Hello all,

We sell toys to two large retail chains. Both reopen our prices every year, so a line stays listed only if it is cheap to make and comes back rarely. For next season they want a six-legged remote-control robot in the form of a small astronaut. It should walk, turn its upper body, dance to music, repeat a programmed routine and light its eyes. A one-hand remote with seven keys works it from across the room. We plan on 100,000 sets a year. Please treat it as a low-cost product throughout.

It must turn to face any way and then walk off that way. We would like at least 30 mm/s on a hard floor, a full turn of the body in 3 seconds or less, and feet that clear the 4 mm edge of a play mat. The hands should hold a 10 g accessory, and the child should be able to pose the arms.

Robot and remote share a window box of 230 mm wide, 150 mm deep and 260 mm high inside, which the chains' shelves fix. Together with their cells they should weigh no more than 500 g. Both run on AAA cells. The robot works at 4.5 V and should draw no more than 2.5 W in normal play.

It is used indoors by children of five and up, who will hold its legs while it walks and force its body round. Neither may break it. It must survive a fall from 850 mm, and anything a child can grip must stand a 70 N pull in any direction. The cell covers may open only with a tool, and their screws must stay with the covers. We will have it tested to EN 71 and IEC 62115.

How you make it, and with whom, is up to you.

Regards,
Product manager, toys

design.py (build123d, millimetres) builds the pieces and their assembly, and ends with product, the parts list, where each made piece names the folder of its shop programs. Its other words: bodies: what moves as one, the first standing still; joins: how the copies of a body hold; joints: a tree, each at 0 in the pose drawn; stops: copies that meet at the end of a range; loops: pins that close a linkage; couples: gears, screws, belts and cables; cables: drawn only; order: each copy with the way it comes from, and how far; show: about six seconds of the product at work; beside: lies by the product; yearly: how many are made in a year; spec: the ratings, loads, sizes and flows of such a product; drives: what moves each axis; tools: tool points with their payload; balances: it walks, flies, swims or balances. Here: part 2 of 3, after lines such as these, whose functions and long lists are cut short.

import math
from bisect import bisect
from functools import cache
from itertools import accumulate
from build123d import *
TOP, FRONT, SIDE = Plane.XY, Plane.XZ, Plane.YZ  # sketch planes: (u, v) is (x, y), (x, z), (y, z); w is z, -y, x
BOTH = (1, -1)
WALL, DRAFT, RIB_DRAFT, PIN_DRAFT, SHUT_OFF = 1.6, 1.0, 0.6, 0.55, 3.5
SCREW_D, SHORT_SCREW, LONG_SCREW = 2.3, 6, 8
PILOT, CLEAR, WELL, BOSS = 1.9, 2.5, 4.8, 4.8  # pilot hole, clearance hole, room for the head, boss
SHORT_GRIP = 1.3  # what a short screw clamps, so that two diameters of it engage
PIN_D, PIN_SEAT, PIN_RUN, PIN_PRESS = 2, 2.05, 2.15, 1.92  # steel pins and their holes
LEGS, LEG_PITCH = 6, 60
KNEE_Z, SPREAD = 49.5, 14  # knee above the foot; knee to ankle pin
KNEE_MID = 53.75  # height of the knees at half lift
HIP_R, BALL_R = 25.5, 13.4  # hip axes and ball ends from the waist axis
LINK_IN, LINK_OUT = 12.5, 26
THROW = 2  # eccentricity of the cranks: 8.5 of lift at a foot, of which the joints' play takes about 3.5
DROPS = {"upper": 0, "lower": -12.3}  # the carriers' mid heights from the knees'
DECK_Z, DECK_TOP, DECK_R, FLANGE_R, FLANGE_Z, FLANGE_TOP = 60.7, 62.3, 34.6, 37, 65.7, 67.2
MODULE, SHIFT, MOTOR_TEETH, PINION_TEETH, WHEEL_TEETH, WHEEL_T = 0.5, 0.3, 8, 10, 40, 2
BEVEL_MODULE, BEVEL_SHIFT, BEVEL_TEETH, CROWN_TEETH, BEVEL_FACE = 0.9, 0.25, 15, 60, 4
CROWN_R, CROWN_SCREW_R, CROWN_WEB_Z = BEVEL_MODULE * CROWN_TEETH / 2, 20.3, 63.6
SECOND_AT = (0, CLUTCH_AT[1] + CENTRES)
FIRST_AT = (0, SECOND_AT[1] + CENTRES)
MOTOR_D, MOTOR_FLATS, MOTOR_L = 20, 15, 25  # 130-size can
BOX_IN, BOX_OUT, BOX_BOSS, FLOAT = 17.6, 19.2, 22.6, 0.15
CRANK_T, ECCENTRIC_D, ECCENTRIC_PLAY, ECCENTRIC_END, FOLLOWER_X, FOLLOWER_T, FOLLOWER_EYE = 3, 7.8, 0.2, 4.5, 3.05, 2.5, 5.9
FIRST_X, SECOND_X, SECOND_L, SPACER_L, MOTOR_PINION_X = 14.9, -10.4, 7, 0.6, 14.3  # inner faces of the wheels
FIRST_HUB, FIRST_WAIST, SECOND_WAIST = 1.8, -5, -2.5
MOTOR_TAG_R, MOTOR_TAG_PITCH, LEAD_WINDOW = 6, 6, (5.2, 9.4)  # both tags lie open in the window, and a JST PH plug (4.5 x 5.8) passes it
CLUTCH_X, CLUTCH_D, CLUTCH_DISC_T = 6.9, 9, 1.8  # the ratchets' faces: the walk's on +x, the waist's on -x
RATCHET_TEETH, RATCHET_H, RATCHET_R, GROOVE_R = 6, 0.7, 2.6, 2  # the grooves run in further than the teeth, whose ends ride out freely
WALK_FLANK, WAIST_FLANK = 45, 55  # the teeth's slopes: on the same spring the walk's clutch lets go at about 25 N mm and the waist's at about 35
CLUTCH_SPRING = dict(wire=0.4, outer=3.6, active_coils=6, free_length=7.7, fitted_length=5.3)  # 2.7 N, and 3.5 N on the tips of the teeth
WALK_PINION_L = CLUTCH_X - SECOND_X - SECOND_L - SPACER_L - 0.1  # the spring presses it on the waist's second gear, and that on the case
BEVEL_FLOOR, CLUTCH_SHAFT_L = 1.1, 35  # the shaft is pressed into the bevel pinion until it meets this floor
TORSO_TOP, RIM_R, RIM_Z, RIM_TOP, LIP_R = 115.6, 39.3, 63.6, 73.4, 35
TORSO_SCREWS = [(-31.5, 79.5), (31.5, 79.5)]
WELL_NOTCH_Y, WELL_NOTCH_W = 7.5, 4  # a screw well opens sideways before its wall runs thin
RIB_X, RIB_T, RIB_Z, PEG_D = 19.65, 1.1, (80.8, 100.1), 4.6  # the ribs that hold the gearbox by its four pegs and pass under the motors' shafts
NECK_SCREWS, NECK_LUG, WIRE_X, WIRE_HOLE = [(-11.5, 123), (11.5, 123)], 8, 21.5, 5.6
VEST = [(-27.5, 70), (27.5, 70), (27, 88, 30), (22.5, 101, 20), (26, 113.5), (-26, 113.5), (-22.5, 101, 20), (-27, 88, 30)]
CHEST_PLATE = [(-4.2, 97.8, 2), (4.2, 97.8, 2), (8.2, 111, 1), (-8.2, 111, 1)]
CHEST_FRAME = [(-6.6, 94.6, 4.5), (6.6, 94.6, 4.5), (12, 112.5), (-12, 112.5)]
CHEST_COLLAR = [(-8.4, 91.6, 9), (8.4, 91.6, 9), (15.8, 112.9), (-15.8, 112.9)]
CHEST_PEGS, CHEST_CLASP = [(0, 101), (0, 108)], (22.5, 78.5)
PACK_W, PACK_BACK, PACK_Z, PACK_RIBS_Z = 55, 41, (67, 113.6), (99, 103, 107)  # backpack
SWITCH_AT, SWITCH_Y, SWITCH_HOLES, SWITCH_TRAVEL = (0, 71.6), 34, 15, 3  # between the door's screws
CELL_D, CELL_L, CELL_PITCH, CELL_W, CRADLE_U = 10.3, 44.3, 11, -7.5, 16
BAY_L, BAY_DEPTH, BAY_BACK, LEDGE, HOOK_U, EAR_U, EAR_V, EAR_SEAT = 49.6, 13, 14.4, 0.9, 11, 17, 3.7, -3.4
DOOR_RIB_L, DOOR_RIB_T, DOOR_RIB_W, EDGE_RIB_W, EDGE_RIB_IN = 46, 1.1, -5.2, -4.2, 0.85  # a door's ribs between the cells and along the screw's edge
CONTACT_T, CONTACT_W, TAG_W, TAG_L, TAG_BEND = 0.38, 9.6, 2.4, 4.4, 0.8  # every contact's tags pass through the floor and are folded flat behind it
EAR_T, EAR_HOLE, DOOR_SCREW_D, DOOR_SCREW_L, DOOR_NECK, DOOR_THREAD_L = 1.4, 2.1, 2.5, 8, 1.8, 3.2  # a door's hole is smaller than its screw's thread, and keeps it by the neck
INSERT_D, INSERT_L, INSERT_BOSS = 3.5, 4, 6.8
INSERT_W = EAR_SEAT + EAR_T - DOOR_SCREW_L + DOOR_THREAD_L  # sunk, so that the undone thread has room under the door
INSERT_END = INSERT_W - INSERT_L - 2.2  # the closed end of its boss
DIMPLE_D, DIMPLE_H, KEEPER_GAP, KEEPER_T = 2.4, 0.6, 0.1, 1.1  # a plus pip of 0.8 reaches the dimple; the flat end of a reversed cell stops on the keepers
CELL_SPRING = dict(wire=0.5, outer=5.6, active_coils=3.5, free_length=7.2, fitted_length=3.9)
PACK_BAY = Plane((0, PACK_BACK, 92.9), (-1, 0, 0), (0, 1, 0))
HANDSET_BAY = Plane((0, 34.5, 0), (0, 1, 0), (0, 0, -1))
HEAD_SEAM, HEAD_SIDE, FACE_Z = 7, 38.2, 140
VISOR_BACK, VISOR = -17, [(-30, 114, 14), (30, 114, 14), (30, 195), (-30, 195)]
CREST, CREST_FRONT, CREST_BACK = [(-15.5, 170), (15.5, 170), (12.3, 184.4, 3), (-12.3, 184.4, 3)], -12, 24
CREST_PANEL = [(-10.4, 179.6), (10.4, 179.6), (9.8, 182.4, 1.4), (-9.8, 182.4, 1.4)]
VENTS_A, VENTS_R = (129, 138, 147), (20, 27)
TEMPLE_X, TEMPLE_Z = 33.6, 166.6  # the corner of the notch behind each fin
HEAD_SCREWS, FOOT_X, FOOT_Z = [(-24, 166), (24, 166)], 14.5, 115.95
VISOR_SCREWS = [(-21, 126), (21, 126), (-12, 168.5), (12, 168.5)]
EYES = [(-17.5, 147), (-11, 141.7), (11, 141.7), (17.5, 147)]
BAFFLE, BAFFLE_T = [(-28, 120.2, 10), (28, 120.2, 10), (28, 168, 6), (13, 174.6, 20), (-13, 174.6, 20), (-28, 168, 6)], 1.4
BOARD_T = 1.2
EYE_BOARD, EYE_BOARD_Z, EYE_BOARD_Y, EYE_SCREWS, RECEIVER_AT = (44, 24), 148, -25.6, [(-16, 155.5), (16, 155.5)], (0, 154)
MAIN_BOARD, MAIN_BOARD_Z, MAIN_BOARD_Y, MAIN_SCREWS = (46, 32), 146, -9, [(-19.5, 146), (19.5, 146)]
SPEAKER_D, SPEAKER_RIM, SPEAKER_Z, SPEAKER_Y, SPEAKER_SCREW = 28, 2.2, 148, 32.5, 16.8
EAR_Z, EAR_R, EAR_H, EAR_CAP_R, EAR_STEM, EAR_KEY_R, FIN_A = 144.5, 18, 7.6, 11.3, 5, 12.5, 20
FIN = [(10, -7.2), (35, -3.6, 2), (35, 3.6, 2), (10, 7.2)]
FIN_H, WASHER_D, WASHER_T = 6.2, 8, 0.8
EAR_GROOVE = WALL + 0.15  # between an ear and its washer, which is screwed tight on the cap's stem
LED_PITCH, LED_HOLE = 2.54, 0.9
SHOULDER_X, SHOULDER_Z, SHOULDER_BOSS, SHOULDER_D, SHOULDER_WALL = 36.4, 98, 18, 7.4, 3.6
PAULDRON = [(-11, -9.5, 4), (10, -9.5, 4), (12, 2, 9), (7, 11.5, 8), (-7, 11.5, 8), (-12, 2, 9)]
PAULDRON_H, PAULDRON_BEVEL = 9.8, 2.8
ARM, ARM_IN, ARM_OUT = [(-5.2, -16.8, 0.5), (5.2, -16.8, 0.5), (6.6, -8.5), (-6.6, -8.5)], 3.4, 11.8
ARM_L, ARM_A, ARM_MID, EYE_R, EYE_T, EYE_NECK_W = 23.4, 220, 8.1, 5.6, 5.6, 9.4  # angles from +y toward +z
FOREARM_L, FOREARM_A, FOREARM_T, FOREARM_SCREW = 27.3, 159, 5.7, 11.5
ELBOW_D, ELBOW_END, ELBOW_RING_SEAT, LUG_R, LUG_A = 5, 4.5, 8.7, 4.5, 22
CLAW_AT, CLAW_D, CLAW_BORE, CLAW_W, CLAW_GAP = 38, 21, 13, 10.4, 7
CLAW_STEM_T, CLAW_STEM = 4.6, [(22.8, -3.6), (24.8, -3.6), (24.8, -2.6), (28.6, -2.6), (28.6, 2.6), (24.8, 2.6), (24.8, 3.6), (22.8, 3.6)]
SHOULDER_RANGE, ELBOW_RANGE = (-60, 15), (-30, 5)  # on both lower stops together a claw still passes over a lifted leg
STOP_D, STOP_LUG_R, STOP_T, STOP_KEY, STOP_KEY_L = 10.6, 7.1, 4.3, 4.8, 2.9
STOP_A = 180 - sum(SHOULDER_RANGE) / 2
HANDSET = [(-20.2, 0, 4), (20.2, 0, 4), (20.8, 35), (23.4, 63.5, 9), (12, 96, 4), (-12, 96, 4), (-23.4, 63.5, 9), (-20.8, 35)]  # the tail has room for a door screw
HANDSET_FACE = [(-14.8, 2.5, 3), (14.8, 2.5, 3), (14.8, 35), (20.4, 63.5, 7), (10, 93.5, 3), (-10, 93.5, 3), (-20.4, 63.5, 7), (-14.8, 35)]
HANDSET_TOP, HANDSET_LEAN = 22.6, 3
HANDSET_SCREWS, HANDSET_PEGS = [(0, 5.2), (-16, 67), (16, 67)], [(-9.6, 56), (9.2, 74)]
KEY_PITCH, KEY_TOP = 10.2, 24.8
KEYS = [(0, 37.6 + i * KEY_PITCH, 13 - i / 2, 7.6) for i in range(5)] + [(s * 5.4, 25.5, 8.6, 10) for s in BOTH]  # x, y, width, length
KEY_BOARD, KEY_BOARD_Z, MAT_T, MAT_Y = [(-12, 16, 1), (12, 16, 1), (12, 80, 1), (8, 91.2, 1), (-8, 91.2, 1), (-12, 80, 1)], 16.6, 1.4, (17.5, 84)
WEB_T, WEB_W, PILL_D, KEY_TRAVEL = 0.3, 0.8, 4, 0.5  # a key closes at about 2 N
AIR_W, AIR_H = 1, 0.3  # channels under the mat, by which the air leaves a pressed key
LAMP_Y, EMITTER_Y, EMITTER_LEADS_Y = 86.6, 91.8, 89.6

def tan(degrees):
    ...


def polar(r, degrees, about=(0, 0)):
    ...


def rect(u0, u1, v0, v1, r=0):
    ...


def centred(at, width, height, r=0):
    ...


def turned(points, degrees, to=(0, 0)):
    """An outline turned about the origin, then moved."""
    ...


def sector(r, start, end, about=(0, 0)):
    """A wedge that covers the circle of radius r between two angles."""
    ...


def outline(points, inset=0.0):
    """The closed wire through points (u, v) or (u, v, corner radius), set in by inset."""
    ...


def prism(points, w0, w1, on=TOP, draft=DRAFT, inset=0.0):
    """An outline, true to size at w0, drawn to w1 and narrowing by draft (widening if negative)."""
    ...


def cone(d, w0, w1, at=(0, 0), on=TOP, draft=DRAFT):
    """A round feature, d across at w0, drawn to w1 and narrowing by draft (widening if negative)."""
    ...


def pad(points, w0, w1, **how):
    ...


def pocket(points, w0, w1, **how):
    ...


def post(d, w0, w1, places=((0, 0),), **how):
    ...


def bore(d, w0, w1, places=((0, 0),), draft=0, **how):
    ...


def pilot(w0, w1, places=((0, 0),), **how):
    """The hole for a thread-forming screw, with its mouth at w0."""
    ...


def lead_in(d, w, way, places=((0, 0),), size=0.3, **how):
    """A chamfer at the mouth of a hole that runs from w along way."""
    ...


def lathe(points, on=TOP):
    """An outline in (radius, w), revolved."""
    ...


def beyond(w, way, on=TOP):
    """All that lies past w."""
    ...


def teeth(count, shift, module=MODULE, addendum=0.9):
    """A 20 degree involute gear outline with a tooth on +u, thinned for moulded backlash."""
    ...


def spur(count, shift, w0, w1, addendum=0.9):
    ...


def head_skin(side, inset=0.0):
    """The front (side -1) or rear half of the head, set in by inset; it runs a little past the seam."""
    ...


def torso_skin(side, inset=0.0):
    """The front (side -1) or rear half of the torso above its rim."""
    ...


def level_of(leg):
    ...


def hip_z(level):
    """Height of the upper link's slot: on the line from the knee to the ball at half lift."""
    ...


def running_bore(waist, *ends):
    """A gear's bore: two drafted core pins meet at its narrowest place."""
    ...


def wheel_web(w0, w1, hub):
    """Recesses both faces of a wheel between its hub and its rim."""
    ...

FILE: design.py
@cache
def make_second_gear():
    with BuildPart() as gear:
        spur(WHEEL_TEETH, -SHIFT, 0, WHEEL_T, addendum=1)
        spur(PINION_TEETH, SHIFT, 0, -SECOND_L)
        post(3.8, -SECOND_L, -SECOND_L - SPACER_L, draft=0)
        wheel_web(0, WHEEL_T, 7.4)
        running_bore(SECOND_WAIST, -9, 4)
    return gear.part


@cache
def make_crank_gear():
    with BuildPart() as gear:
        spur(WHEEL_TEETH, -SHIFT, -CRANK_T / 2, CRANK_T / 2, addendum=1)
        for s in BOTH:
            post(ECCENTRIC_D, s * CRANK_T / 2, s * ECCENTRIC_END, [(s * THROW, 0)], draft=0)
            bore(2.4, s * ECCENTRIC_END, s * 0.8, [(s * (THROW + 1.5), 0)])
        bore(1.4, -2, 2, [(7.4, 0)])  # timing hole: up on both cranks when they go in
        running_bore(0, -5, 5)
    return gear.part


def ratchet(flank, inner, play=0.0):
    """Radial V teeth that stand on z = 0, from the radius inner outward."""
    tip = 0.1 + play
    root = tip + (RATCHET_H + 0.1) / math.tan(math.radians(flank))
    tooth = prism([(-root, -0.1), (root, -0.1), (tip, RATCHET_H), (-tip, RATCHET_H)], inner, CLUTCH_D / 2 + play, on=SIDE, draft=0)
    return [Rot(0, 0, 360 * k / RATCHET_TEETH) * tooth for k in range(RATCHET_TEETH)]


def ratchet_wheel(flank):
    with BuildPart() as wheel:
        spur(WHEEL_TEETH, -SHIFT, -WHEEL_T, 0, addendum=1)
        wheel_web(-WHEEL_T, 0, CLUTCH_D + 1.4)
        add(ratchet(flank, RATCHET_R))
        bore(PIN_RUN, -3, 1)
    return wheel.part


@cache
def make_clutch_wheel():
    return ratchet_wheel(WAIST_FLANK)


@cache
def make_walk_wheel():
    return ratchet_wheel(WALK_FLANK)


@cache
def make_walk_pinion():
    """The walking clutch's disc stands on z = 0; its pinion turns both cranks, so they keep in step when the clutch slips."""
    with BuildPart() as pinion:
        post(CLUTCH_D, 0, CLUTCH_DISC_T, draft=0)
        add(ratchet(WALK_FLANK, GROOVE_R, 0.02), mode=Mode.SUBTRACT)
        spur(PINION_TEETH, SHIFT, CLUTCH_DISC_T, WALK_PINION_L - SPACER_L)
        post(3.8, WALK_PINION_L - SPACER_L, WALK_PINION_L, draft=0)
        running_bore(WALK_PINION_L / 2, -1, WALK_PINION_L + 1)
    return pinion.part


@cache
def make_clutch_disc():
    with BuildPart() as disc:
        post(CLUTCH_D, 0, CLUTCH_DISC_T, draft=0)
        add(ratchet(WAIST_FLANK, GROOVE_R, 0.02), mode=Mode.SUBTRACT)
        bore(PIN_PRESS, 0, CLUTCH_DISC_T)
    return disc.part


@cache
def make_bevel_pinion():
    """The heel stands on z = 0; the cone's apex lies on the waist axis."""
    heel = teeth(BEVEL_TEETH, BEVEL_SHIFT, BEVEL_MODULE, addendum=0.95)
    with BuildPart() as pinion:
        add(Solid.make_loft([heel, Pos(0, 0, BEVEL_FACE) * heel.scale(1 - BEVEL_FACE / CROWN_R, about=(0, 0, 0))], ruled=True))
        post(5.4, BEVEL_FACE, CROWN_R - BOX_OUT - 0.05)
        add(cone(8.4, 0, 2.5, draft=8) - cone(5, 0, 2.5, draft=-2), mode=Mode.SUBTRACT)
        bore(PIN_PRESS, BEVEL_FLOOR, CROWN_R)
        lead_in(PIN_PRESS, CROWN_R - BOX_OUT - 0.05, -1)
    return pinion.part


@cache
def make_clutch_shaft():
    with BuildPart() as shaft:
        Cylinder(PIN_D / 2, CLUTCH_SHAFT_L, align=(Align.CENTER, Align.CENTER, Align.MIN))
        chamfer(shaft.edges().filter_by(GeomType.CIRCLE), 0.3)
    return shaft.part


def coil(wire, outer, fitted_length, **_):
    with BuildPart() as spring:
        with BuildSketch():
            Circle(outer / 2)
            Circle(outer / 2 - wire, mode=Mode.SUBTRACT)
        extrude(amount=fitted_length)
    return spring.part


@cache
def make_clutch_spring():
    return coil(**CLUTCH_SPRING)


# ---------------------------------------------------------------- battery bays
def bay_half(cells):
    return cells * CELL_PITCH / 2 + 0.2


def cell_rows(cells):
    """For each cell: its place across the bay, and the end at which its plus pole lies."""
    return [((k - (cells - 1) / 2) * CELL_PITCH, -1 if k % 2 else 1) for k in range(cells)]


def terminals(cells):
    """The two single contacts, plus first, as (end, place across)."""
    rows = cell_rows(cells)
    return [(1, rows[0][0]), (-rows[-1][1], rows[-1][0])]


def bridges(cells):
    rows = cell_rows(cells)
    return [(b[1], (a[0] + b[0]) / 2) for a, b in zip(rows, rows[1:])]


def door_screws(cells):
    return [(s * EAR_U, -bay_half(cells) - EAR_V) for s in BOTH]


def bay_walls(cells, on):
    """Keeps plastic round a bay and its screws: cut from a shell's room."""
    half = bay_half(cells)
    pocket(centred((0, 0), BAY_L + 3, 2 * half + 3), -BAY_BACK, 0, on=on, draft=-RIB_DRAFT)
    for at in door_screws(cells):
        pocket(centred(at, 9.2, 9.2, 2), EAR_SEAT - 1.5, 0, on=on, draft=-RIB_DRAFT)
    bore(INSERT_BOSS, INSERT_END, 0, door_screws(cells), on=on, draft=-RIB_DRAFT)


def bay(cells, on):
    """Cuts the bay, the door's rebate, hook slots and screw seats, and adds the contacts' keepers."""
    half = bay_half(cells)
    pocket(centred((0, 0), BAY_L, 2 * half), -BAY_DEPTH, 1, on=on, draft=-RIB_DRAFT)
    pocket(rect(-BAY_L / 2 - LEDGE, BAY_L / 2 + LEDGE, -half - LEDGE, half + 0.15, 0.6), -WALL, 1, on=on, draft=0)
    pocket(centred((-BAY_L / 2 - LEDGE, 0), 0.7, 4), -WALL, 1, on=on, draft=0)  # relief for the door's gate mark
    for u, _ in door_screws(cells):
        pocket(rect(u - 3.2, u + 3.2, -half - EAR_V - 3, -half + 2, 1.5), EAR_SEAT, 1, on=on, draft=-DRAFT)
    bore(INSERT_D + 0.2, INSERT_W, EAR_SEAT, door_screws(cells), on=on, draft=-DRAFT)
    bore(INSERT_D, INSERT_W, INSERT_W - INSERT_L, door_screws(cells), on=on)
    bore(DOOR_SCREW_D + 0.3, INSERT_W - INSERT_L, INSERT_W - INSERT_L - 1, door_screws(cells), on=on)
    for s in BOTH:
        pocket(rect(s * HOOK_U - 3.2, s * HOOK_U + 3.2, half - 1, half + 1.9), -WALL - 0.1, -BAY_BACK - 6, on=on, draft=-SHUT_OFF)
        for v, _ in cell_rows(cells):
            pocket(centred((s * (BAY_L / 2 - 0.6), v), 1.2, TAG_W + 0.2), -BAY_DEPTH, -BAY_BACK - 0.1, on=on, draft=0)  # slot for a tag
            for side in BOTH:
                edge = v + side * CELL_PITCH / 2
                pad(centred((s * (BAY_L / 2 - CONTACT_T - KEEPER_GAP - KEEPER_T / 2), v + side * 3.9), KEEPER_T, 2.2), -BAY_DEPTH, 2.6 - BAY_DEPTH, on=on, draft=0)
                if (s, edge) not in bridges(cells):  # parts one contact from the next
                    pad(centred((s * (BAY_L / 2 - 0.6), edge), 1.6, CELL_PITCH - CONTACT_W - 0.2), -BAY_DEPTH, 2.6 - BAY_DEPTH, on=on, draft=0)
        cradle = prism(centred((s * CRADLE_U, 0), 1.1, 2 * half + 0.4), -BAY_DEPTH, 2.7 - BAY_DEPTH, on=on, draft=0)
        add(cradle - [on.location * cone(CELL_D + 0.3, -20, 20, (v, CELL_W), on=SIDE, draft=0) for v, _ in cell_rows(cells)])


def door(cells):
    half = bay_half(cells)
    with BuildPart() as lid:
        pad(rect(0.2 - BAY_L / 2 - LEDGE, BAY_L / 2 + LEDGE - 0.2, 0.2 - half - LEDGE, half - 0.05, 0.6), -WALL, 0)
        for s in BOTH:
            pad(rect(s * HOOK_U - 3, s * HOOK_U + 3, half - 1.5, half - 0.05), -WALL, -3.1, draft=0)
            pad(rect(s * HOOK_U - 3, s * HOOK_U + 3, half - 1.5, half + 1.6), -WALL - 0.2, -3.1, draft=0)
            pad(centred((s * (CRADLE_U + 2), 0), 1, 2 * half - 4), -WALL, CELL_W + CELL_D / 2 + 0.15, draft=0)  # keeps the cells in their cradles
            pad(centred((s * (BAY_L / 2 - 0.6), 0), 1.1, 2 * half - 3), -WALL, CONTACT_W - BAY_DEPTH + 0.05, draft=0)  # covers the contacts' edges
        for v, w in [(EDGE_RIB_IN - half, EDGE_RIB_W), *((v, DOOR_RIB_W) for _, v in bridges(cells))]:  # keep the corners from being prised up
            pad(centred((0, v), DOOR_RIB_L, DOOR_RIB_T), -WALL, w, draft=RIB_DRAFT)
        for u, _ in door_screws(cells):
            pad(rect(u - 3, u + 3, 0.2 - half - LEDGE, 0.5 - half), -WALL, EAR_SEAT, draft=0)
            pad([(u - 3, 0.5 - half), (u - 3, -half - EAR_V - 2.8, 1.5), (u + 3, -half - EAR_V - 2.8, 1.5), (u + 3, 0.5 - half)], EAR_SEAT, EAR_SEAT + EAR_T, draft=0)
        bore(EAR_HOLE, -4, 0, door_screws(cells))
        lead_in(EAR_HOLE, EAR_SEAT + EAR_T, -1, door_screws(cells))
        for k in range(3):  # finger grooves
            pocket(centred((-4, 2.5 - half + 2 * k), 12, 1), 0, -0.3, draft=20)
    return lid.part


@cache
def make_battery_door():
    return door(3)


@cache
def make_handset_door():
    return door(2)


CELL_POLES, BRIDGE_POLES = [0], [-CELL_PITCH / 2, CELL_PITCH / 2]  # a dimple and a tag at each
DIMPLE_Y, TAG_HOLE, TAG_HOLE_END = BAY_DEPTH + CELL_W, 1, 1.1
TAG_BACK = BAY_DEPTH - BAY_BACK  # the back of the bay's floor, on which a folded tag lies
TAG_FOLD = TAG_BACK + TAG_BEND
TAG_END = CONTACT_T + TAG_BEND + TAG_L + TAG_FOLD - math.pi / 2 * (TAG_BEND + CONTACT_T / 2)


def contact_outline(poles, tag_l=TAG_L, tip=0.5):
    half = poles[-1] + CONTACT_W / 2
    tags = [p for x in poles for p in ((x - TAG_W / 2, 0, 0.3), (x - TAG_W / 2, -tag_l, tip), (x + TAG_W / 2, -tag_l, tip), (x + TAG_W / 2, 0, 0.3))]
    return [(-half, CONTACT_W, 1), (-half, 0, 0.5), *tags, (half, 0, 0.5), (half, CONTACT_W, 1)]


def dimples(poles):
    """Each meets a plus pip, or centres a spring."""
    places = [(x, DIMPLE_Y) for x in poles]
    post(DIMPLE_D + 2 * DIMPLE_H, CONTACT_T, CONTACT_T + DIMPLE_H, places, draft=45)
    bore(DIMPLE_D + 2 * DIMPLE_H, 0, DIMPLE_H, places, draft=45)


def contact(poles):
    """A contact as fitted, with its tags folded."""
    fold = (TAG_FOLD, CONTACT_T + TAG_BEND)
    with BuildPart() as plate:
        pad(contact_outline(poles, -TAG_FOLD, 0), 0, CONTACT_T, draft=0)
        dimples(poles)
        for x in poles:
            across = dict(w0=x - TAG_W / 2, w1=x + TAG_W / 2, on=SIDE, draft=0)
            add((cone(2 * (TAG_BEND + CONTACT_T), at=fold, **across) - cone(2 * TAG_BEND, at=fold, **across)) & prism(rect(TAG_FOLD - 2, TAG_FOLD, -1, fold[1]), **across))
            pad([(x - TAG_W / 2, fold[1]), (x + TAG_W / 2, fold[1]), (x + TAG_W / 2, TAG_END, 0.5), (x - TAG_W / 2, TAG_END, 0.5)], -TAG_BACK, CONTACT_T - TAG_BACK, on=FRONT, draft=0)
            bore(TAG_HOLE, -TAG_BACK, CONTACT_T - TAG_BACK, [(x, TAG_END - TAG_HOLE_END)], on=FRONT)
    return plate.part


@cache
def make_cell_contact():
    return contact(CELL_POLES)


@cache
def make_bridge_contact():
    return contact(BRIDGE_POLES)


@cache
def make_cell_spring():
    return coil(**CELL_SPRING)


# ---------------------------------------------------------------- torso
SHOULDER_AT = (0, SHOULDER_Z)
RIM = [(0, RIM_Z - 3), (LIP_R, RIM_Z), (RIM_R - 0.6, RIM_Z + 0.4, 1), (RIM_R, RIM_TOP - 4, 20), (RIM_R - 0.3, RIM_TOP, 0.8), (35, RIM_TOP + 1.6), (0, RIM_TOP + 1.6)]
RIM_ROOM = [(0, 58), (LIP_R, 58), (LIP_R, FLANGE_Z - 0.6), (RIM_R - 1.8, FLANGE_Z - 0.25), (RIM_R - 1.8, RIM_TOP - 1.6), (33, RIM_TOP + 0.2), (0, RIM_TOP + 0.2)]
PACK = rect(-PACK_W / 2, PACK_W / 2, *PACK_Z, 4.5)
PACK_ROOM = rect(WALL - PACK_W / 2, PACK_W / 2 - WALL, PACK_Z[0] + WALL, PACK_Z[1] - 3.6, 1.5)
WELL_NOTCHES = [rect(x, x * 1.25, z - WELL_NOTCH_W / 2, z + WELL_NOTCH_W / 2) for x, z in TORSO_SCREWS]
SWITCH_SCREWS = [(SWITCH_AT[0] + s * SWITCH_HOLES / 2, SWITCH_AT[1]) for s in BOTH]


def shoulder_boss(s, inset=0.0):
    r, end = SHOULDER_BOSS / 2 - inset, SHOULDER_X - 0.2 - inset
    return Pos(0, 0, SHOULDER_Z) * lathe([(0, s * 26), (r, s * 26), (r, s * (end - 0.6), 0.8), (4.5, s * end), (0, s * end)], on=SIDE)


def torso_body(side):
    add([torso_skin(side), lathe(RIM), *(shoulder_boss(s) for s in BOTH)])


def torso_room(side):
    """The room in a torso half, less the ribs that take the gearbox's pegs. The front half leaves room for the arms' stop lugs."""
    add([torso_skin(side, WALL), lathe(RIM_ROOM)])
    if side > 0:
        pad(PACK_ROOM, WALL - PACK_BACK, 1, on=FRONT, draft=-RIB_DRAFT)
    for s in BOTH:
        pocket(rect(s * RIB_X, s * (RIB_X + RIB_T), *RIB_Z), 0, -side * 45, on=FRONT, draft=-RIB_DRAFT)
        if side > 0:
            for way in BOTH:  # the arm's stops
                pocket(rect(s * 29.2, s * 40, SHOULDER_Z + way * (STOP_D / 2 + 0.5), SHOULDER_Z + way * (STOP_LUG_R + 0.3)), 0, -30, on=FRONT, draft=-RIB_DRAFT)
        post(STOP_D + 0.6 if side > 0 else 2 * STOP_LUG_R + 0.6, s * 25, s * (SHOULDER_X - SHOULDER_WALL), [SHOULDER_AT], on=SIDE, draft=0)


def torso_seam(side):
    # Trims a half to the seam and cuts what lies in it; the neck lugs take the head's lower screws
    add(beyond(0, side, FRONT), mode=Mode.SUBTRACT)
    bore(PEG_D + 0.1, -23, 23, [SECOND_AT, FIRST_AT], on=SIDE)
    for s in BOTH:
        bore(SHOULDER_D + 0.25, s * 25, s * 40, [SHOULDER_AT], on=SIDE)  # ends short of the gearbox's rib
        bore(SHOULDER_D + 2.4, s * (SHOULDER_X - 2.1), s * 40, [SHOULDER_AT], on=SIDE)  # seat of the friction ring
    bore(WIRE_HOLE, 112, 118, [(s * WIRE_X, 0) for s in BOTH])
    for x, z in NECK_SCREWS:
        pad([(x - NECK_LUG / 2, TORSO_TOP - 1), (x + NECK_LUG / 2, TORSO_TOP - 1), (x + NECK_LUG / 2, z + 3.6, 3), (x - NECK_LUG / 2, z + 3.6, 3)], 0, -side * WALL, on=FRONT, draft=0)
    bore(CLEAR if side > 0 else BOSS - 0.65, -2, 2, NECK_SCREWS, on=FRONT)  # the face's spigots sit in the front lugs


def relief(shape, height):
    """The part of shape that lies within height in front of the chest."""
    return shape & (Pos(0, -height, 0) * torso_skin(-1))


@cache
def make_torso_front():
    deep = dict(w0=10, w1=45, on=FRONT, draft=0)
    with BuildPart() as shell:
        torso_body(-1)
        add(relief(prism(VEST, **deep), 0.9))
        add(relief(prism(CHEST_COLLAR, **deep) - prism(CHEST_FRAME, inset=0.6, **deep), 1.5))
        add(relief(prism(CHEST_FRAME, **deep) - prism(CHEST_PLATE, inset=-1.2, **deep), 2.1))
        for s in BOTH:
            add(relief(prism(centred((s * CHEST_CLASP[0], CHEST_CLASP[1]), 6, 4.5, 1.5), **deep), 2.2))
        with BuildPart(mode=Mode.PRIVATE) as room:
            torso_room(-1)
            bore(BOSS + 0.2, 0, 40, TORSO_SCREWS, on=FRONT, draft=-RIB_DRAFT)
            for x, z in TORSO_SCREWS:
                pocket(rect(x, x * 1.25, z - 1.8, z + 1.8), 0, 40, on=FRONT, draft=-RIB_DRAFT)
        add(room.part, mode=Mode.SUBTRACT)
        torso_seam(-1)
        post(BOSS - 0.8, 0, -1, TORSO_SCREWS, on=FRONT, draft=5)
        pilot(-1, 11.5, TORSO_SCREWS, on=FRONT)
        bore(2, 23, 40, CHEST_PEGS, on=FRONT)
    return shell.part


@cache
def make_torso_rear():
    with BuildPart() as shell:
        torso_body(1)
        pad(PACK, -PACK_BACK, 0, on=FRONT, draft=-RIB_DRAFT)
        for z in PACK_RIBS_Z:
            pad(centred((0, z), PACK_W + 2, 1.8, 0.7), 2 - PACK_BACK, 0, on=FRONT, draft=-RIB_DRAFT)
        with BuildPart(mode=Mode.PRIVATE) as room:
            torso_room(1)
            bay_walls(3, PACK_BAY)
            pocket(rect(-30, 30, PACK_BAY.origin.Z - bay_half(3), 115), BAY_BACK - PACK_BACK, -45, on=FRONT, draft=0)
            bore(WELL + 2.4, 0, -40, TORSO_SCREWS, on=FRONT, draft=-RIB_DRAFT)
            for at in SWITCH_SCREWS:
                pocket(centred(at, 4.2, 8), -SWITCH_Y, -45, on=FRONT, draft=-RIB_DRAFT)
        add(room.part, mode=Mode.SUBTRACT)
        torso_seam(1)
        bay(3, PACK_BAY)
        bore(BOSS - 0.65, 0, -1, TORSO_SCREWS, on=FRONT)
        bore(CLEAR, 0, -3, TORSO_SCREWS, on=FRONT)
        bore(WELL, -2.5, -40, TORSO_SCREWS, on=FRONT, draft=-RIB_DRAFT)
        for notch in WELL_NOTCHES:
            pocket(notch, -WELL_NOTCH_Y, -20, on=FRONT, draft=-RIB_DRAFT)
        pilot(-SWITCH_Y, 0.9 - PACK_BACK, SWITCH_SCREWS, on=FRONT)
        pocket(centred(SWITCH_AT, 3.4 + SWITCH_TRAVEL, 3.4), -38, -42, on=FRONT, draft=0)
    return shell.part


@cache
def make_chest_plate():
    with BuildPart() as plate:
        add(relief(prism(CHEST_PLATE, 20, 45, on=FRONT, draft=0), 2.2))
        add(Pos(0, -0.92, 0) * torso_skin(-1), mode=Mode.SUBTRACT)
        for (x, z), end in zip(CHEST_PEGS, (26.8, 24.8)):
            post(1.94, end, end + 3.6, [(x, z)], on=FRONT, draft=0)
    return plate.part


# ---------------------------------------------------------------- head
EAR_AT = (HEAD_SEAM, EAR_Z)
EAR_KEY = polar(EAR_KEY_R, 90 - FIN_A, EAR_AT)
EAR_KEY_SLOT = [(HEAD_SEAM - 1, EAR_KEY[1] - 1.9), (EAR_KEY[0] + 1.5, EAR_KEY[1] - 1.5, 1.4), (EAR_KEY[0] + 1.5, EAR_KEY[1] + 1.5, 1.4), (HEAD_SEAM - 1, EAR_KEY[1] + 1.9)]
EAR_KEY_TONGUE = [(HEAD_SEAM - 0.5, EAR_KEY[1] - 1.7), (EAR_KEY[0] - 1.55, EAR_KEY[1] - 1.5), (EAR_KEY[0] - 1.55, EAR_KEY[1] + 1.5), (HEAD_SEAM - 0.5, EAR_KEY[1] + 1.7)]
HOOD = centred((0, EYE_BOARD_Z), EYE_BOARD[0] + 4.2, EYE_BOARD[1] + 4.2, 3)
SPEAKER_SCREWS = [(s * SPEAKER_SCREW, SPEAKER_Z) for s in BOTH]
GRILLE = [(0, SPEAKER_Z)] + [polar(4 * ring, 60 * k / ring, (0, SPEAKER_Z)) for ring in (1, 2) for k in range(6 * ring)]
NECK_SLOT = [(-WIRE_X - 2.6, -3.2, 1.5), (WIRE_X + 2.6, -3.2, 1.5), (WIRE_X + 3.2, HEAD_SEAM + 1), (-WIRE_X - 3.2, HEAD_SEAM + 1)]


def crest(side, inset=0.0):
    if side < 0:
        return prism(CREST, -HEAD_SEAM - 1, -CREST_FRONT - inset, on=FRONT, draft=2, inset=inset)
    return prism(CREST, 1 - HEAD_SEAM, inset - CREST_BACK, on=FRONT, draft=2, inset=inset)


def temples(side, inset=0.0):
    """The two notches that run out of the helmet's sides toward the front or the back."""
    return [prism(rect(s * TEMPLE_X, s * 45, TEMPLE_Z, 180, 1), side - HEAD_SEAM, -side * 30 - HEAD_SEAM, on=FRONT, draft=-DRAFT, inset=-inset) for s in BOTH]


def neck_feet(end):
    """Two ribs under the head, which come down on the torso before a knock overbends the neck lugs."""
    for s in BOTH:
        pad(rect(s * (FOOT_X - 1.5), s * (FOOT_X + 1.5), FOOT_Z, FOOT_Z + 2.6), -HEAD_SEAM if end > 0 else 3, -end, on=FRONT, draft=RIB_DRAFT)


def head_seam(side):
    add(beyond(-HEAD_SEAM, side, FRONT), mode=Mode.SUBTRACT)
    bore(EAR_STEM + 0.2, -45, 45, [EAR_AT], on=SIDE)
    for s in BOTH:  # lead-in for the ear's washer
        x = s * (HEAD_SIDE - WALL)
        pocket([(x + s * 0.6, HEAD_SEAM), (x - s * 0.3, HEAD_SEAM + side * 1.5), (x - s * 0.3, HEAD_SEAM)], EAR_Z - WASHER_D / 2 - 0.5, EAR_Z + WASHER_D / 2 + 0.5, draft=0)


@cache
def make_head_front():
    floor = -VISOR_BACK - WALL
    with BuildPart() as shell:
        add([head_skin(-1), crest(-1)])
        add(temples(-1), mode=Mode.SUBTRACT)
        neck_feet(VISOR_BACK)
        pocket(CREST_PANEL, -CREST_FRONT, -CREST_FRONT - 0.5, on=FRONT, draft=15)
        for s in BOTH:
            for a in VENTS_A:
                slot = prism(turned(rect(*VENTS_R, -0.55, 0.55, 0.4), a, EAR_AT), s * 30, s * 40, on=SIDE, draft=0)
                add(slot - (Pos(-s * 0.18, 0, 0) * head_skin(-1)), mode=Mode.SUBTRACT)
        with BuildPart(mode=Mode.PRIVATE) as room:
            add([head_skin(-1, WALL), crest(-1, WALL)])
            add(temples(-1, WALL), mode=Mode.SUBTRACT)
            pocket(rect(-VISOR[1][0] - WALL, VISOR[1][0] + WALL, 100, 200), floor, 60, on=FRONT, draft=-DRAFT)  # bulkhead behind the visor
            bore(BOSS + 0.2, -HEAD_SEAM, 20, HEAD_SCREWS, on=FRONT, draft=-RIB_DRAFT)
            bore(BOSS + 0.2, WALL, 20, NECK_SCREWS, on=FRONT, draft=-RIB_DRAFT)
            bore(BOSS, -MAIN_BOARD_Y, 20, MAIN_SCREWS, on=FRONT, draft=-DRAFT)
        add(room.part, mode=Mode.SUBTRACT)
        pocket(VISOR, -VISOR_BACK, 50, on=FRONT, draft=-PIN_DRAFT)
        head_seam(-1)
        for s in BOTH:  # tongues that shut the ears' key pegs in
            pad(EAR_KEY_TONGUE, s * (HEAD_SIDE - WALL + 0.05), s * (HEAD_SIDE - 0.1), on=SIDE, draft=0)
        pocket(NECK_SLOT, 110, 119.9, draft=0)
        pocket(centred((0, 140), 30, 10, 2), floor - 1, 20, on=FRONT, draft=0)  # way for the eye cable
        post(BOSS - 0.8, -HEAD_SEAM, -HEAD_SEAM - 1, HEAD_SCREWS, on=FRONT, draft=5)
        pilot(-HEAD_SEAM - 1, 1, HEAD_SCREWS, on=FRONT)
        bore(2.2, 1, 18, HEAD_SCREWS, on=FRONT, draft=-RIB_DRAFT)
        post(BOSS - 0.8, WALL, 0.1, NECK_SCREWS, on=FRONT, draft=5)
        pilot(0.1, 18, NECK_SCREWS, on=FRONT)
        pilot(WALL, 18, MAIN_SCREWS, on=FRONT)
        bore(CLEAR, floor - 1, 18, VISOR_SCREWS, on=FRONT)
    return shell.part


@cache
def make_head_rear():
    with BuildPart() as shell:
        add([head_skin(1), crest(1)])
        add(temples(1), mode=Mode.SUBTRACT)
        neck_feet(20)
        with BuildPart(mode=Mode.PRIVATE) as room:
            add([head_skin(1, WALL), crest(1, WALL)])
            add(temples(1, WALL), mode=Mode.SUBTRACT)
            bore(WELL + 2.4, -HEAD_SEAM, -45, HEAD_SCREWS + NECK_SCREWS, on=FRONT, draft=-RIB_DRAFT)
            seat = [(SPEAKER_D / 2 - 1.2, -SPEAKER_Y), (SPEAKER_D / 2 + 0.1, -SPEAKER_Y), (SPEAKER_D / 2 + 0.15, 1.8 - SPEAKER_Y), (SPEAKER_D / 2 + 1.2, 1.8 - SPEAKER_Y), (SPEAKER_D / 2 + 1.4, -45), (SPEAKER_D / 2 - 1.4, -45)]
            add(Pos(0, 0, SPEAKER_Z) * lathe(seat, on=FRONT), mode=Mode.SUBTRACT)
            bore(BOSS, SPEAKER_RIM - SPEAKER_Y, -45, SPEAKER_SCREWS, on=FRONT, draft=-DRAFT)
        add(room.part, mode=Mode.SUBTRACT)
        head_seam(1)
        post(WELL + 2.4, -HEAD_SEAM, -WALL, NECK_SCREWS, on=FRONT, draft=RIB_DRAFT)
        bore(WELL, -WALL - 1.4, -45, NECK_SCREWS, on=FRONT, draft=-RIB_DRAFT)
        bore(WELL, -HEAD_SEAM - 2.5, -45, HEAD_SCREWS, on=FRONT, draft=-RIB_DRAFT)
        bore(BOSS - 0.65, -HEAD_SEAM, -HEAD_SEAM - 1, HEAD_SCREWS, on=FRONT)
        bore(CLEAR, 0, -12, HEAD_SCREWS + NECK_SCREWS, on=FRONT)
        pilot(SPEAKER_RIM - SPEAKER_Y, SPEAKER_RIM - SPEAKER_Y - 5.8, SPEAKER_SCREWS, on=FRONT)
        bore(1.6, -34, -45, GRILLE, on=FRONT)
        pocket(EAR_KEY_SLOT, -45, 45, on=SIDE, draft=0)
    return shell.part


@cache
def make_visor():
    seat = -VISOR_BACK + BAFFLE_T
    with BuildPart() as visor:
        add(head_skin(-1) & prism(VISOR, 0.05 - VISOR_BACK, 50, on=FRONT, draft=PIN_DRAFT, inset=0.05))
        with BuildPart(mode=Mode.PRIVATE) as room:
            add(head_skin(-1, WALL) & prism(VISOR, -VISOR_BACK, 50, on=FRONT, draft=PIN_DRAFT, inset=1.45))
            bore(BOSS - 0.2, seat, 50, VISOR_SCREWS, on=FRONT, draft=-RIB_DRAFT)
        add(room.part, mode=Mode.SUBTRACT)
        pilot(seat, seat + 9, VISOR_SCREWS, on=FRONT)
    return visor.part


@cache
def make_light_baffle():
    # A black plate behind the visor, with a hood that carries the eye board
    board = -EYE_BOARD_Y
    with BuildPart() as baffle:
        pad(BAFFLE, -VISOR_BACK, BAFFLE_T - VISOR_BACK, on=FRONT, draft=0)
        pad(HOOD, BAFFLE_T - VISOR_BACK, board + 3, on=FRONT)
        pocket(HOOD, -VISOR_BACK, board + 3 - BAFFLE_T, on=FRONT, inset=BAFFLE_T)
        post(BOSS, board + 2, board, EYE_SCREWS, on=FRONT)
        post(BOSS, board + 2, board + 6.2, EYE_SCREWS, on=FRONT)
        pilot(board, board + 5.4, EYE_SCREWS, on=FRONT)
        bore(3.4, board, board + 4, EYES, on=FRONT)
        pocket(centred(RECEIVER_AT, 8, 8, 1), board, board + 4, on=FRONT, draft=0)
        bore(CLEAR, 16, 20, VISOR_SCREWS, on=FRONT)
    return baffle.part


EAR_PROFILE = [(0, 0), (EAR_R, 0), (EAR_R - 0.3, 4.2, 5), (EAR_CAP_R + 1.8, EAR_H, 3), (0, EAR_H)]
EAR_ROOM = [(0, -1), (EAR_R - 1.5, -1), (EAR_R - 1.8, 3.4, 3.5), (EAR_CAP_R + 0.8, EAR_H - 2.1, 2), (0, EAR_H - 2.1)]
EAR_SEAT_Z = EAR_H - 0.6


@cache
def make_ear():
    """The fin points along +x."""
    with BuildPart() as ear:
        add(lathe(EAR_PROFILE))
        pad(FIN, 0, FIN_H, draft=6)
        add(lathe(EAR_ROOM), mode=Mode.SUBTRACT)
        pocket(FIN, 0, FIN_H - 2.1, draft=6, inset=1.5)
        bore(2 * EAR_CAP_R + 1, EAR_SEAT_Z, EAR_H + 1)  # leaves room for the cap's gate mark
        for k in range(4):
            pocket(turned(centred((0, 0), 1.5, 5.6 - 0.5 * k), -25, (20.5 + 3.2 * k, 0)), FIN_H, FIN_H - 0.8, draft=10)
        post(EAR_STEM + 3, 0, EAR_H - 2, draft=-DRAFT)
        post(2.8, -1.8, EAR_H - 2, [(EAR_KEY_R, 0)], draft=-RIB_DRAFT)  # key peg and its rib
        pad(centred((EAR_KEY_R, 0), 1.2, 8.4), 0.1, EAR_H - 2, draft=-RIB_DRAFT)
        bore(EAR_STEM + 0.2, 0, EAR_H, draft=-DRAFT)
    return ear.part


@cache
def make_ear_cap():
    with BuildPart() as cap:
        add(lathe([(0, 0), (EAR_CAP_R, 0), (EAR_CAP_R - 0.2, 2.2, 1.8), (5, 3.7, 30), (0, 3.7)]))
        add(lathe([(0, 0), (EAR_CAP_R - 1.5, 0), (EAR_CAP_R - 1.7, 0.9), (5, 2.1, 20), (0, 2.1)]), mode=Mode.SUBTRACT)
        post(EAR_STEM, -EAR_SEAT_Z - EAR_GROOVE, 2.5, draft=-RIB_DRAFT)  # stem
        pilot(-EAR_SEAT_Z - EAR_GROOVE, 2)
    return cap.part


# ---------------------------------------------------------------- arms
ARM_TURN = ARM_A - 270  # the upper arm is drawn hanging straight down
ELBOW = (0, -ARM_L)
EYE_NECK = rect(-EYE_NECK_W / 2, EYE_NECK_W / 2, -ARM_L, ARM[0][1] + 2.4)
EYE_ROOT = [(ARM[0][1] + 0.4, ARM_MID - EYE_T / 2 - 1.1), (ARM[0][1] - 0.7, ARM_MID - EYE_T / 2), (ARM[0][1] - 0.4, ARM_MID + EYE_T / 2), (ARM[0][1] + 0.7, ARM_OUT - 0.1)]


def stop_key(w0, w1, angle, play=0.0):
    return cone(SHOULDER_D + play, w0, w1) & prism(turned(centred((0, 0), 10, STOP_KEY + play), angle), w0, w1)

@cache
def make_left_upper_arm():
    top, lugs = PAULDRON_H + PAULDRON_BEVEL, FOREARM_A - ARM_TURN
    with BuildPart() as arm:
        pad(PAULDRON, 0, PAULDRON_H, draft=2)
        pad(PAULDRON, PAULDRON_H, top, draft=45, inset=PAULDRON_H * tan(2))
        pad(ARM, ARM_IN, ARM_OUT, draft=4)
        pad(EYE_NECK, ARM_MID - EYE_T / 2, ARM_MID + EYE_T / 2)
        pad(EYE_ROOT, 0.5 - EYE_NECK_W / 2, EYE_NECK_W / 2 - 0.5, on=SIDE, draft=0)  # blends the neck into the arm
        post(2 * EYE_R, ARM_MID - EYE_T / 2, ARM_MID + EYE_T / 2, [ELBOW])
        pocket(PAULDRON, 0, PAULDRON_H - 0.7, draft=2, inset=WALL)
        pocket(PAULDRON, PAULDRON_H - 0.7, top - WALL, draft=45, inset=WALL + (PAULDRON_H - 0.7) * tan(2))
        pocket([(-2.8, -14.2), (2.8, -14.2), (3.8, -10), (-3.8, -10)], ARM_IN, ARM_OUT - WALL, draft=4)
        eye = (ARM_MID - EYE_T / 2 - 0.1, ARM_MID + EYE_T / 2 + 0.1)
        bore(ELBOW_D + 0.2, 0, top, [ELBOW])
        add(prism(sector(8, lugs + ELBOW_RANGE[0] - LUG_A, lugs + ELBOW_RANGE[1] + LUG_A, ELBOW), *eye, draft=-RIB_DRAFT) - cone(2 * LUG_R - 0.4, *eye, ELBOW), mode=Mode.SUBTRACT)  # its ends stop the elbow
        post(SHOULDER_D + 0.4, 0, top - 1, draft=-RIB_DRAFT)  # journal, and ribs that bear on the torso and keep the ring in its seat
        post(SHOULDER_D, 0, -SHOULDER_WALL - 0.1, draft=RIB_DRAFT)
        add(stop_key(-SHOULDER_WALL, -SHOULDER_WALL - 0.1 - STOP_KEY_L, STOP_A - ARM_TURN, -0.15))
        for a in (45, 135):
            pad(turned(centred((0, 0), 1, 14), a), 0, top - 1, draft=-RIB_DRAFT)
        pilot(-SHOULDER_WALL - 0.1 - STOP_KEY_L, top - WALL)
    return arm.part


@cache
def make_right_upper_arm():
    with BuildPart() as arm:
        add(make_left_upper_arm())
        mirror(about=TOP, mode=Mode.REPLACE)
    return arm.part


@cache
def make_shoulder_stop():
    # Keeps the arm in the torso; its lug, on +x, swings in the front half and stops on the rear half's seam
    lug = 90 - (SHOULDER_RANGE[1] - SHOULDER_RANGE[0]) / 2
    with BuildPart() as stop:
        post(STOP_D, 0, -STOP_T, draft=RIB_DRAFT)
        add(cone(2 * STOP_LUG_R, 0, -STOP_T, draft=RIB_DRAFT) & prism(sector(STOP_LUG_R, -lug, lug), 0, -STOP_T, draft=RIB_DRAFT))
        add(stop_key(0, -STOP_KEY_L, 0), mode=Mode.SUBTRACT)
        bore(CLEAR, 0, -STOP_T)
    return stop.part


FOREARM = [(-EYE_R, -EYE_R, 5.5), (8, -EYE_R, 10), (FOREARM_L, -4.7, 1), (FOREARM_L, 4.7, 1), (8, EYE_R, 10), (-EYE_R, EYE_R, 5.5)]
CLAW_RELIEF = centred((CLAW_STEM[0][0], 0), 1.1, 3.2)  # for the claw's gate mark
CHEEKS = (EYE_T / 2 + 0.2, EYE_T / 2 + 0.03)  # the ring in the outer cheek presses the eye on the inner one
FORK_BACK = EYE_NECK_W / 2 + 0.3


def claw_seat(way, play=0.08):
    return prism(CLAW_STEM, 0, way * (CLAW_STEM_T / 2 + play), draft=0, inset=-play) + prism(CLAW_RELIEF, 0, way * (CLAW_STEM_T / 2 + play), draft=0)


def forearm_half(way, cheek):
    pad(FOREARM, 0, way * (FOREARM_T - 0.8), draft=2)
    pad(FOREARM, way * (FOREARM_T - 0.8), way * FOREARM_T, draft=45, inset=(FOREARM_T - 0.8) * tan(2))
    bore(2 * EYE_R + 0.6, 0, way * cheek)
    pocket(rect(-8, FORK_BACK, -8, 8), 0, way * cheek, draft=0)
    pocket(rect(15.4, 21.2, -3.3, 3.3, 0.8), 0, way * (FOREARM_T - WALL))
    add(claw_seat(way), mode=Mode.SUBTRACT)


@cache
def make_forearm():
    """The outer half, with the elbow's pivot and stop lug."""
    cheek, tip = CHEEKS[0], 0.1 - EYE_T / 2
    with BuildPart() as half:
        forearm_half(1, cheek)
        bore(ELBOW_RING_SEAT, 0, EYE_T / 2 + 1.2)  # seat of the friction ring
        post(ELBOW_D, EYE_T / 2 + 1.2, -ELBOW_END, draft=PIN_DRAFT)
        add((cone(2 * EYE_R + 1, cheek, tip, draft=0) - cone(2 * LUG_R, cheek, tip, draft=0)) & prism(sector(8, -LUG_A, LUG_A), cheek, tip, draft=0))
        post(4.2, 0, -1, [(FOREARM_SCREW, 0)], draft=5)
        pilot(-1, 4.1, [(FOREARM_SCREW, 0)])
        for s in BOTH:
            pocket(centred((FOREARM_SCREW - 0.8, s * 3.3), 6.4, 1.4), 0, FOREARM_T - WALL)
    return half.part


@cache
def make_forearm_cover():
    with BuildPart() as half:
        forearm_half(-1, CHEEKS[1])
        bore(ELBOW_D, 0, -ELBOW_END - 0.15)
        lead_in(ELBOW_D, -CHEEKS[1], -1)
        pocket(rect(4, 7, -2.6, 2.6), 0, -CHEEKS[1], draft=0)
        bore(4.35, 0, -1, [(FOREARM_SCREW, 0)])
        bore(CLEAR, 0, -3, [(FOREARM_SCREW, 0)])
        bore(WELL, -1 - SHORT_GRIP, -FOREARM_T, [(FOREARM_SCREW, 0)])
    return half.part


@cache
def make_claw():
    centre = (CLAW_AT, 0)
    with BuildPart() as claw:
        for s in BOTH:
            post(CLAW_D, 0, s * CLAW_W / 2, [centre])
            bore(CLAW_BORE, 0, s * CLAW_W / 2, [centre], draft=-DRAFT)
            pocket([(CLAW_AT, -2.8), (CLAW_AT + 12, -CLAW_GAP / 2 - 0.3), (CLAW_AT + 12, CLAW_GAP / 2 + 0.3), (CLAW_AT, 2.8)], 0, s * CLAW_W / 2, draft=-DRAFT)
            groove = cone(CLAW_D - 3, s * CLAW_W / 2, s * 2.4, centre) - cone(CLAW_BORE + 2.6, s * CLAW_W / 2, s * 2.4, centre, draft=-DRAFT)
            add(groove - prism(sector(12, -42, 42, centre), -6, 6, draft=0), mode=Mode.SUBTRACT)
        pad(CLAW_STEM, -CLAW_STEM_T / 2, CLAW_STEM_T / 2, draft=0)
    return claw.part


# ---------------------------------------------------------------- handset
def handset_roof(inset=0.0):
    return Solid.make_loft([Pos(0, 0, BAY_BACK) * outline(HANDSET, inset * 1.1), Pos(0, 0, BAY_BACK + 1) * outline(HANDSET, inset * 1.1 + 0.03), Pos(0, 0, HANDSET_TOP - inset) * outline(HANDSET_FACE, inset * 0.7)], ruled=True)


def key_outline(x, y, width, length):
    return centred((x, y), width, length, 2.4 if x else 1.2)


@cache
def make_handset_top():
    mat_top = KEY_BOARD_Z + BOARD_T + MAT_T
    with BuildPart() as shell:
        add(handset_roof())
        pad(HANDSET_FACE, HANDSET_TOP, HANDSET_TOP + 0.5, draft=40, inset=1.3)
        with BuildPart(mode=Mode.PRIVATE) as room:
            add(handset_roof(WALL))
            bore(BOSS + 0.2, BAY_BACK, HANDSET_TOP, HANDSET_SCREWS, draft=-DRAFT)
            for y in (MAT_Y[0] + 1, KEYS[0][1] - 5.4, *(k[1] + KEY_PITCH / 2 for k in KEYS[:5])):  # ribs that hold the key mat down
                pocket(centred((0, y), 20, 1.2), mat_top - 0.1, HANDSET_TOP, draft=0)
        add(room.part, mode=Mode.SUBTRACT)
        for key in KEYS:
            pocket(key_outline(*key), 20, 24, draft=0, inset=-0.25)
        post(BOSS - 0.8, BAY_BACK, BAY_BACK - 1, HANDSET_SCREWS, draft=5)
        pilot(BAY_BACK - 1, BAY_BACK + 5.2, HANDSET_SCREWS)
        bore(3.2, 20, 24, [(0, LAMP_Y)])
        bore(3.2, -93, -97, [(0, BAY_BACK)], on=FRONT)
    return shell.part


@cache
def make_handset_bottom():
    with BuildPart() as shell:
        pad(HANDSET, BAY_BACK, 0.8, draft=HANDSET_LEAN)
        pad(HANDSET, 0.8, 0, draft=45, inset=(BAY_BACK - 0.8) * tan(HANDSET_LEAN))
        with BuildPart(mode=Mode.PRIVATE) as room:
            pad(HANDSET, BAY_BACK, WALL, draft=HANDSET_LEAN, inset=WALL)
            bay_walls(2, HANDSET_BAY)
            for u, v in door_screws(2):
                pocket(rect(u - 2.6, u + 2.6, v - 8, v), INSERT_END, 0, on=HANDSET_BAY, draft=-RIB_DRAFT)  # joins the insert's boss to the side wall
            bore(WELL + 2.4, BAY_BACK, 0, HANDSET_SCREWS, draft=-RIB_DRAFT)
            for x, y in HANDSET_SCREWS[1:]:
                pocket(turned(rect(0, math.copysign(8, x), -2.2, 2.2), math.copysign(15, x), (x, y)), BAY_BACK, 0, draft=-RIB_DRAFT)
        add(room.part, mode=Mode.SUBTRACT)
        for y in (20, 36, 52):  # rests and pegs for the board
            pad(centred((0, y), 17, 1.2), BAY_BACK - 0.1, KEY_BOARD_Z, draft=0)
        post(3.6, KEY_BOARD_Z, WALL, [HANDSET_PEGS[1], (-HANDSET_PEGS[1][0], HANDSET_PEGS[1][1])], draft=-RIB_DRAFT)
        post(3.6, KEY_BOARD_Z, BAY_BACK - 0.1, HANDSET_PEGS[:1], draft=0)
        post(1.9, KEY_BOARD_Z, KEY_BOARD_Z + BOARD_T + MAT_T, HANDSET_PEGS, draft=2)
        bay(2, HANDSET_BAY)
        bore(BOSS - 0.65, BAY_BACK, BAY_BACK - 1, HANDSET_SCREWS)
        bore(CLEAR, BAY_BACK, BAY_BACK - 3, HANDSET_SCREWS)
        bore(WELL, BAY_BACK - 1 - SHORT_GRIP, 0, HANDSET_SCREWS, draft=-RIB_DRAFT)
        bore(3.2, -93, -97, [(0, BAY_BACK)], on=FRONT)
    return shell.part


@cache
def make_key_mat():
    """Each key stands on a thin web, over a pill whose face is printed with conductive carbon."""
    with BuildPart() as mat:
        pad(rect(-11.6, 11.6, *MAT_Y, 3), 0, MAT_T, draft=0)
        for key in KEYS:
            pad(key_outline(*key), MAT_T, KEY_TOP - KEY_BOARD_Z - BOARD_T, draft=2)
            pocket(key_outline(*key), 0, MAT_T - WEB_T, draft=0, inset=-WEB_W)
        for y in sorted({key[1] for key in KEYS}):
            pocket(centred((0, y), 30, AIR_W), 0, AIR_H, draft=0)
        post(PILL_D, MAT_T, KEY_TRAVEL, [key[:2] for key in KEYS], draft=0)
        bore(1.9, 0, MAT_T, HANDSET_PEGS)
    return mat.part


# ---------------------------------------------------------------- boards
def lead_holes(at):
    return [(at[0] + s * LED_PITCH / 2, at[1]) for s in BOTH]


MAIN_OUTLINE, MAIN_HOLES = centred((0, 0), *MAIN_BOARD, 2), [(x, z - MAIN_BOARD_Z) for x, z in MAIN_SCREWS]
EYE_OUTLINE, EYE_HOLES, EYE_LEDS = centred((0, 0), *EYE_BOARD, 2), [(x, z - EYE_BOARD_Z) for x, z in EYE_SCREWS], [(x, z - EYE_BOARD_Z) for x, z in EYES]
HANDSET_LEDS, PEG_HOLE = [(0, LAMP_Y), (0, EMITTER_LEADS_Y)], 2.1


def board(shape, holes, hole_d, leds=()):
    with BuildPart() as laminate:
        pad(shape, 0, BOARD_T, draft=0)
        bore(hole_d, 0, BOARD_T, holes)
        for at in leds:
            bore(LED_HOLE, 0, BOARD_T, lead_holes(at))
    return laminate.part


@cache
def make_main_board():
    return board(MAIN_OUTLINE, MAIN_HOLES, CLEAR)


@cache
def make_eye_board():
    return board(EYE_OUTLINE, EYE_HOLES, CLEAR, EYE_LEDS)


@cache
def make_handset_board():
    return board(KEY_BOARD, HANDSET_PEGS, PEG_HOLE, HANDSET_LEDS)


# ---------------------------------------------------------------- bought parts
def revolved(points):
    with BuildPart() as part:
        with BuildSketch(FRONT):
            add(Face(outline(points)))
        revolve(axis=Axis.Z)
    return part.part


def make_screw(length):
    r = SCREW_D / 2
    with BuildPart() as screw:
        add(lathe([(0, -length), (0.25, -length), (r, 1.84 - length), (r, 0), (2.2, 0), (2.2, 1.1), (1.45, 1.91), (0, 1.91)]))
        for turn in (0, 90):
            pocket(turned(centred((0, 0), 2.4, 0.5), turn), 0.9, 2, draft=0)
    return screw.part


def make_captive_screw():
    r, neck, start = DOOR_SCREW_D / 2, DOOR_NECK / 2, DOOR_THREAD_L - DOOR_SCREW_L
    with BuildPart() as screw:
        add(lathe([(0, -DOOR_SCREW_L), (r - 0.3, -DOOR_SCREW_L), (r, 0.3 - DOOR_SCREW_L), (r, start), (neck, start), (neck, 0), (2.25, 0), (2.25, 1.1), (1.5, 1.8), (0, 1.8)]))
        for turn in (0, 90):
            pocket(turned(centred((0, 0), 2.4, 0.5), turn), 0.8, 2, draft=0)
    return screw.part


def make_pin(length):
    return revolved([(0, 0), (0.8, 0), (1, 0.2), (1, length - 0.2), (0.8, length), (0, length)])


def make_washer(bore_d, outer, thickness):
    return revolved(rect(bore_d / 2, outer / 2, 0, thickness))


def make_o_ring(bore_d, cord=1.5):
    with BuildPart() as ring:
        Torus((bore_d + cord) / 2, cord / 2)
    return ring.part


def make_cell():
    r = CELL_D / 2
    return revolved([(0, 0), (r - 0.4, 0), (r, 0.5), (r, 42.6), (r - 0.4, 43.1), (1.85, 43.1), (1.85, CELL_L), (0, CELL_L)])


def make_motor_can():
    """Flats toward x; the shaft leaves the front face, at z = 0, along +z."""
    with BuildPart() as can:
        add(cone(MOTOR_D, 0, -MOTOR_L, draft=0) & prism(centred((0, 0), MOTOR_FLATS, 30), 0, -MOTOR_L, draft=0))
        post(6, 0, 1.6, draft=0)
        post(10, -MOTOR_L, -MOTOR_L - 2, draft=0)
        for s in BOTH:
            pad(centred((MOTOR_TAG_R, s * MOTOR_TAG_PITCH / 2), 0.3, 1.6), -MOTOR_L, -MOTOR_L - 2, draft=0)
        bore(PIN_D + 0.06, 1.6, -MOTOR_L)
    return can.part


def make_motor_shaft():
    r = PIN_D / 2
    with BuildPart() as shaft:
        post(PIN_D, 0.05 - MOTOR_L, 9.5, draft=0)
        add([prism(turned([(r - 0.15, 0), (r + 0.05, -0.2), (r + 0.05, 0.2)], 22.5 * k), 1.8, 10, draft=0) for k in range(16)], mode=Mode.SUBTRACT)  # straight knurl under the pinion
    return shaft.part


def make_speaker():
    r = SPEAKER_D / 2
    return revolved([(0, -0.8), (r - 2, -0.3), (r - 2, 0), (r, 0), (r, -SPEAKER_RIM), (r - 2.5, -SPEAKER_RIM), (7, -3.4), (7, -5), (0, -5)])


def make_switch_body():
    with BuildPart() as body:
        pad(centred((0, 0), 19.4, 5.4, 1), 0, -0.5, draft=0)
        pad(centred((0, 0), 10.2, 5.4), -0.5, -5.2, draft=0)
        for k in (-1, 0, 1):
            pad(centred((3 * k, 0), 0.4, 1.4), -5.2, -7.2, draft=0)
        pocket(centred((0, 0), 3 + SWITCH_TRAVEL, 3.1), 0, -3, draft=0)
        pocket(centred((0, 0), 5 + SWITCH_TRAVEL + 0.2, 4.1), -1, -3, draft=0)
        bore(CLEAR, 0, -0.5, [(s * SWITCH_HOLES / 2, 0) for s in BOTH])
    return body.part


def make_switch_knob():
    with BuildPart() as knob:
        pad(centred((0, 0), 5, 4), -2.98, -1.02, draft=0)
        pad(centred((0, 0), 3, 3), -1.02, 9, draft=0)
    return knob.part


def make_led(bent=0.0):
    """A 3 mm lamp; bent: its leads turn toward -y that far behind the flange."""
    with BuildPart() as led:
        add(lathe([(0, 0), (1.9, 0), (1.9, 1), (1.5, 1), (1.5, 5.16, 1.45), (0, 5.16)]))
        for at in lead_holes((0, 0)):
            pad(centred(at, 0.5, 0.5), 0, -bent - 0.25 if bent else -4, draft=0)
            if bent:
                pad(rect(at[0] - 0.25, at[0] + 0.25, -4, 0), 0.25 - bent, -0.25 - bent, draft=0)
    return led.part


# ---------------------------------------------------------------- where everything stands
LIFTS = {"upper": THROW, "lower": -THROW}  # the cranks stand at dead centre: legs 2, 4 and 6 are down


def leg_points(level):
    """Ball, sliding pin, knee, lower hip pin and ankle of a leg, as (radius, height)."""
    ball = (BALL_R, KNEE_MID + DROPS[level] + LIFTS[level])
    slope = math.degrees(math.asin((hip_z(level) - ball[1]) / LINK_IN))
    pin, knee, hinge = polar(LINK_IN, slope, ball), polar(LINK_IN + LINK_OUT, slope, ball), (HIP_R, hip_z(level) - SPREAD)
    reach = math.dist(hinge, knee)
    ankle = polar(LINK_OUT, heading(hinge, knee) - math.degrees(math.acos((LINK_OUT**2 + reach**2 - SPREAD**2) / (2 * LINK_OUT * reach))), hinge)
    return ball, pin, knee, hinge, ankle


def heading(a, b):
    return math.degrees(math.atan2(b[1] - a[1], b[0] - a[0]))


def in_leg(leg, at, tilt=0.0):
    return Rot(0, 0, LEG_PITCH * leg) * Pos(0, -at[0], at[1]) * Rot(-tilt, 0, 0)


def leg_places(leg):
    ball, pin, knee, hinge, ankle = leg_points(level_of(leg))
    return dict(hip=in_leg(leg, (HIP_R, hip_z(level_of(leg)))), upper=in_leg(leg, pin, heading(pin, knee)), lower=in_leg(leg, hinge, heading(hinge, ankle)),
                shield=in_leg(leg, knee, heading(ankle, knee) - 90) * Pos(0, 0, -KNEE_Z))
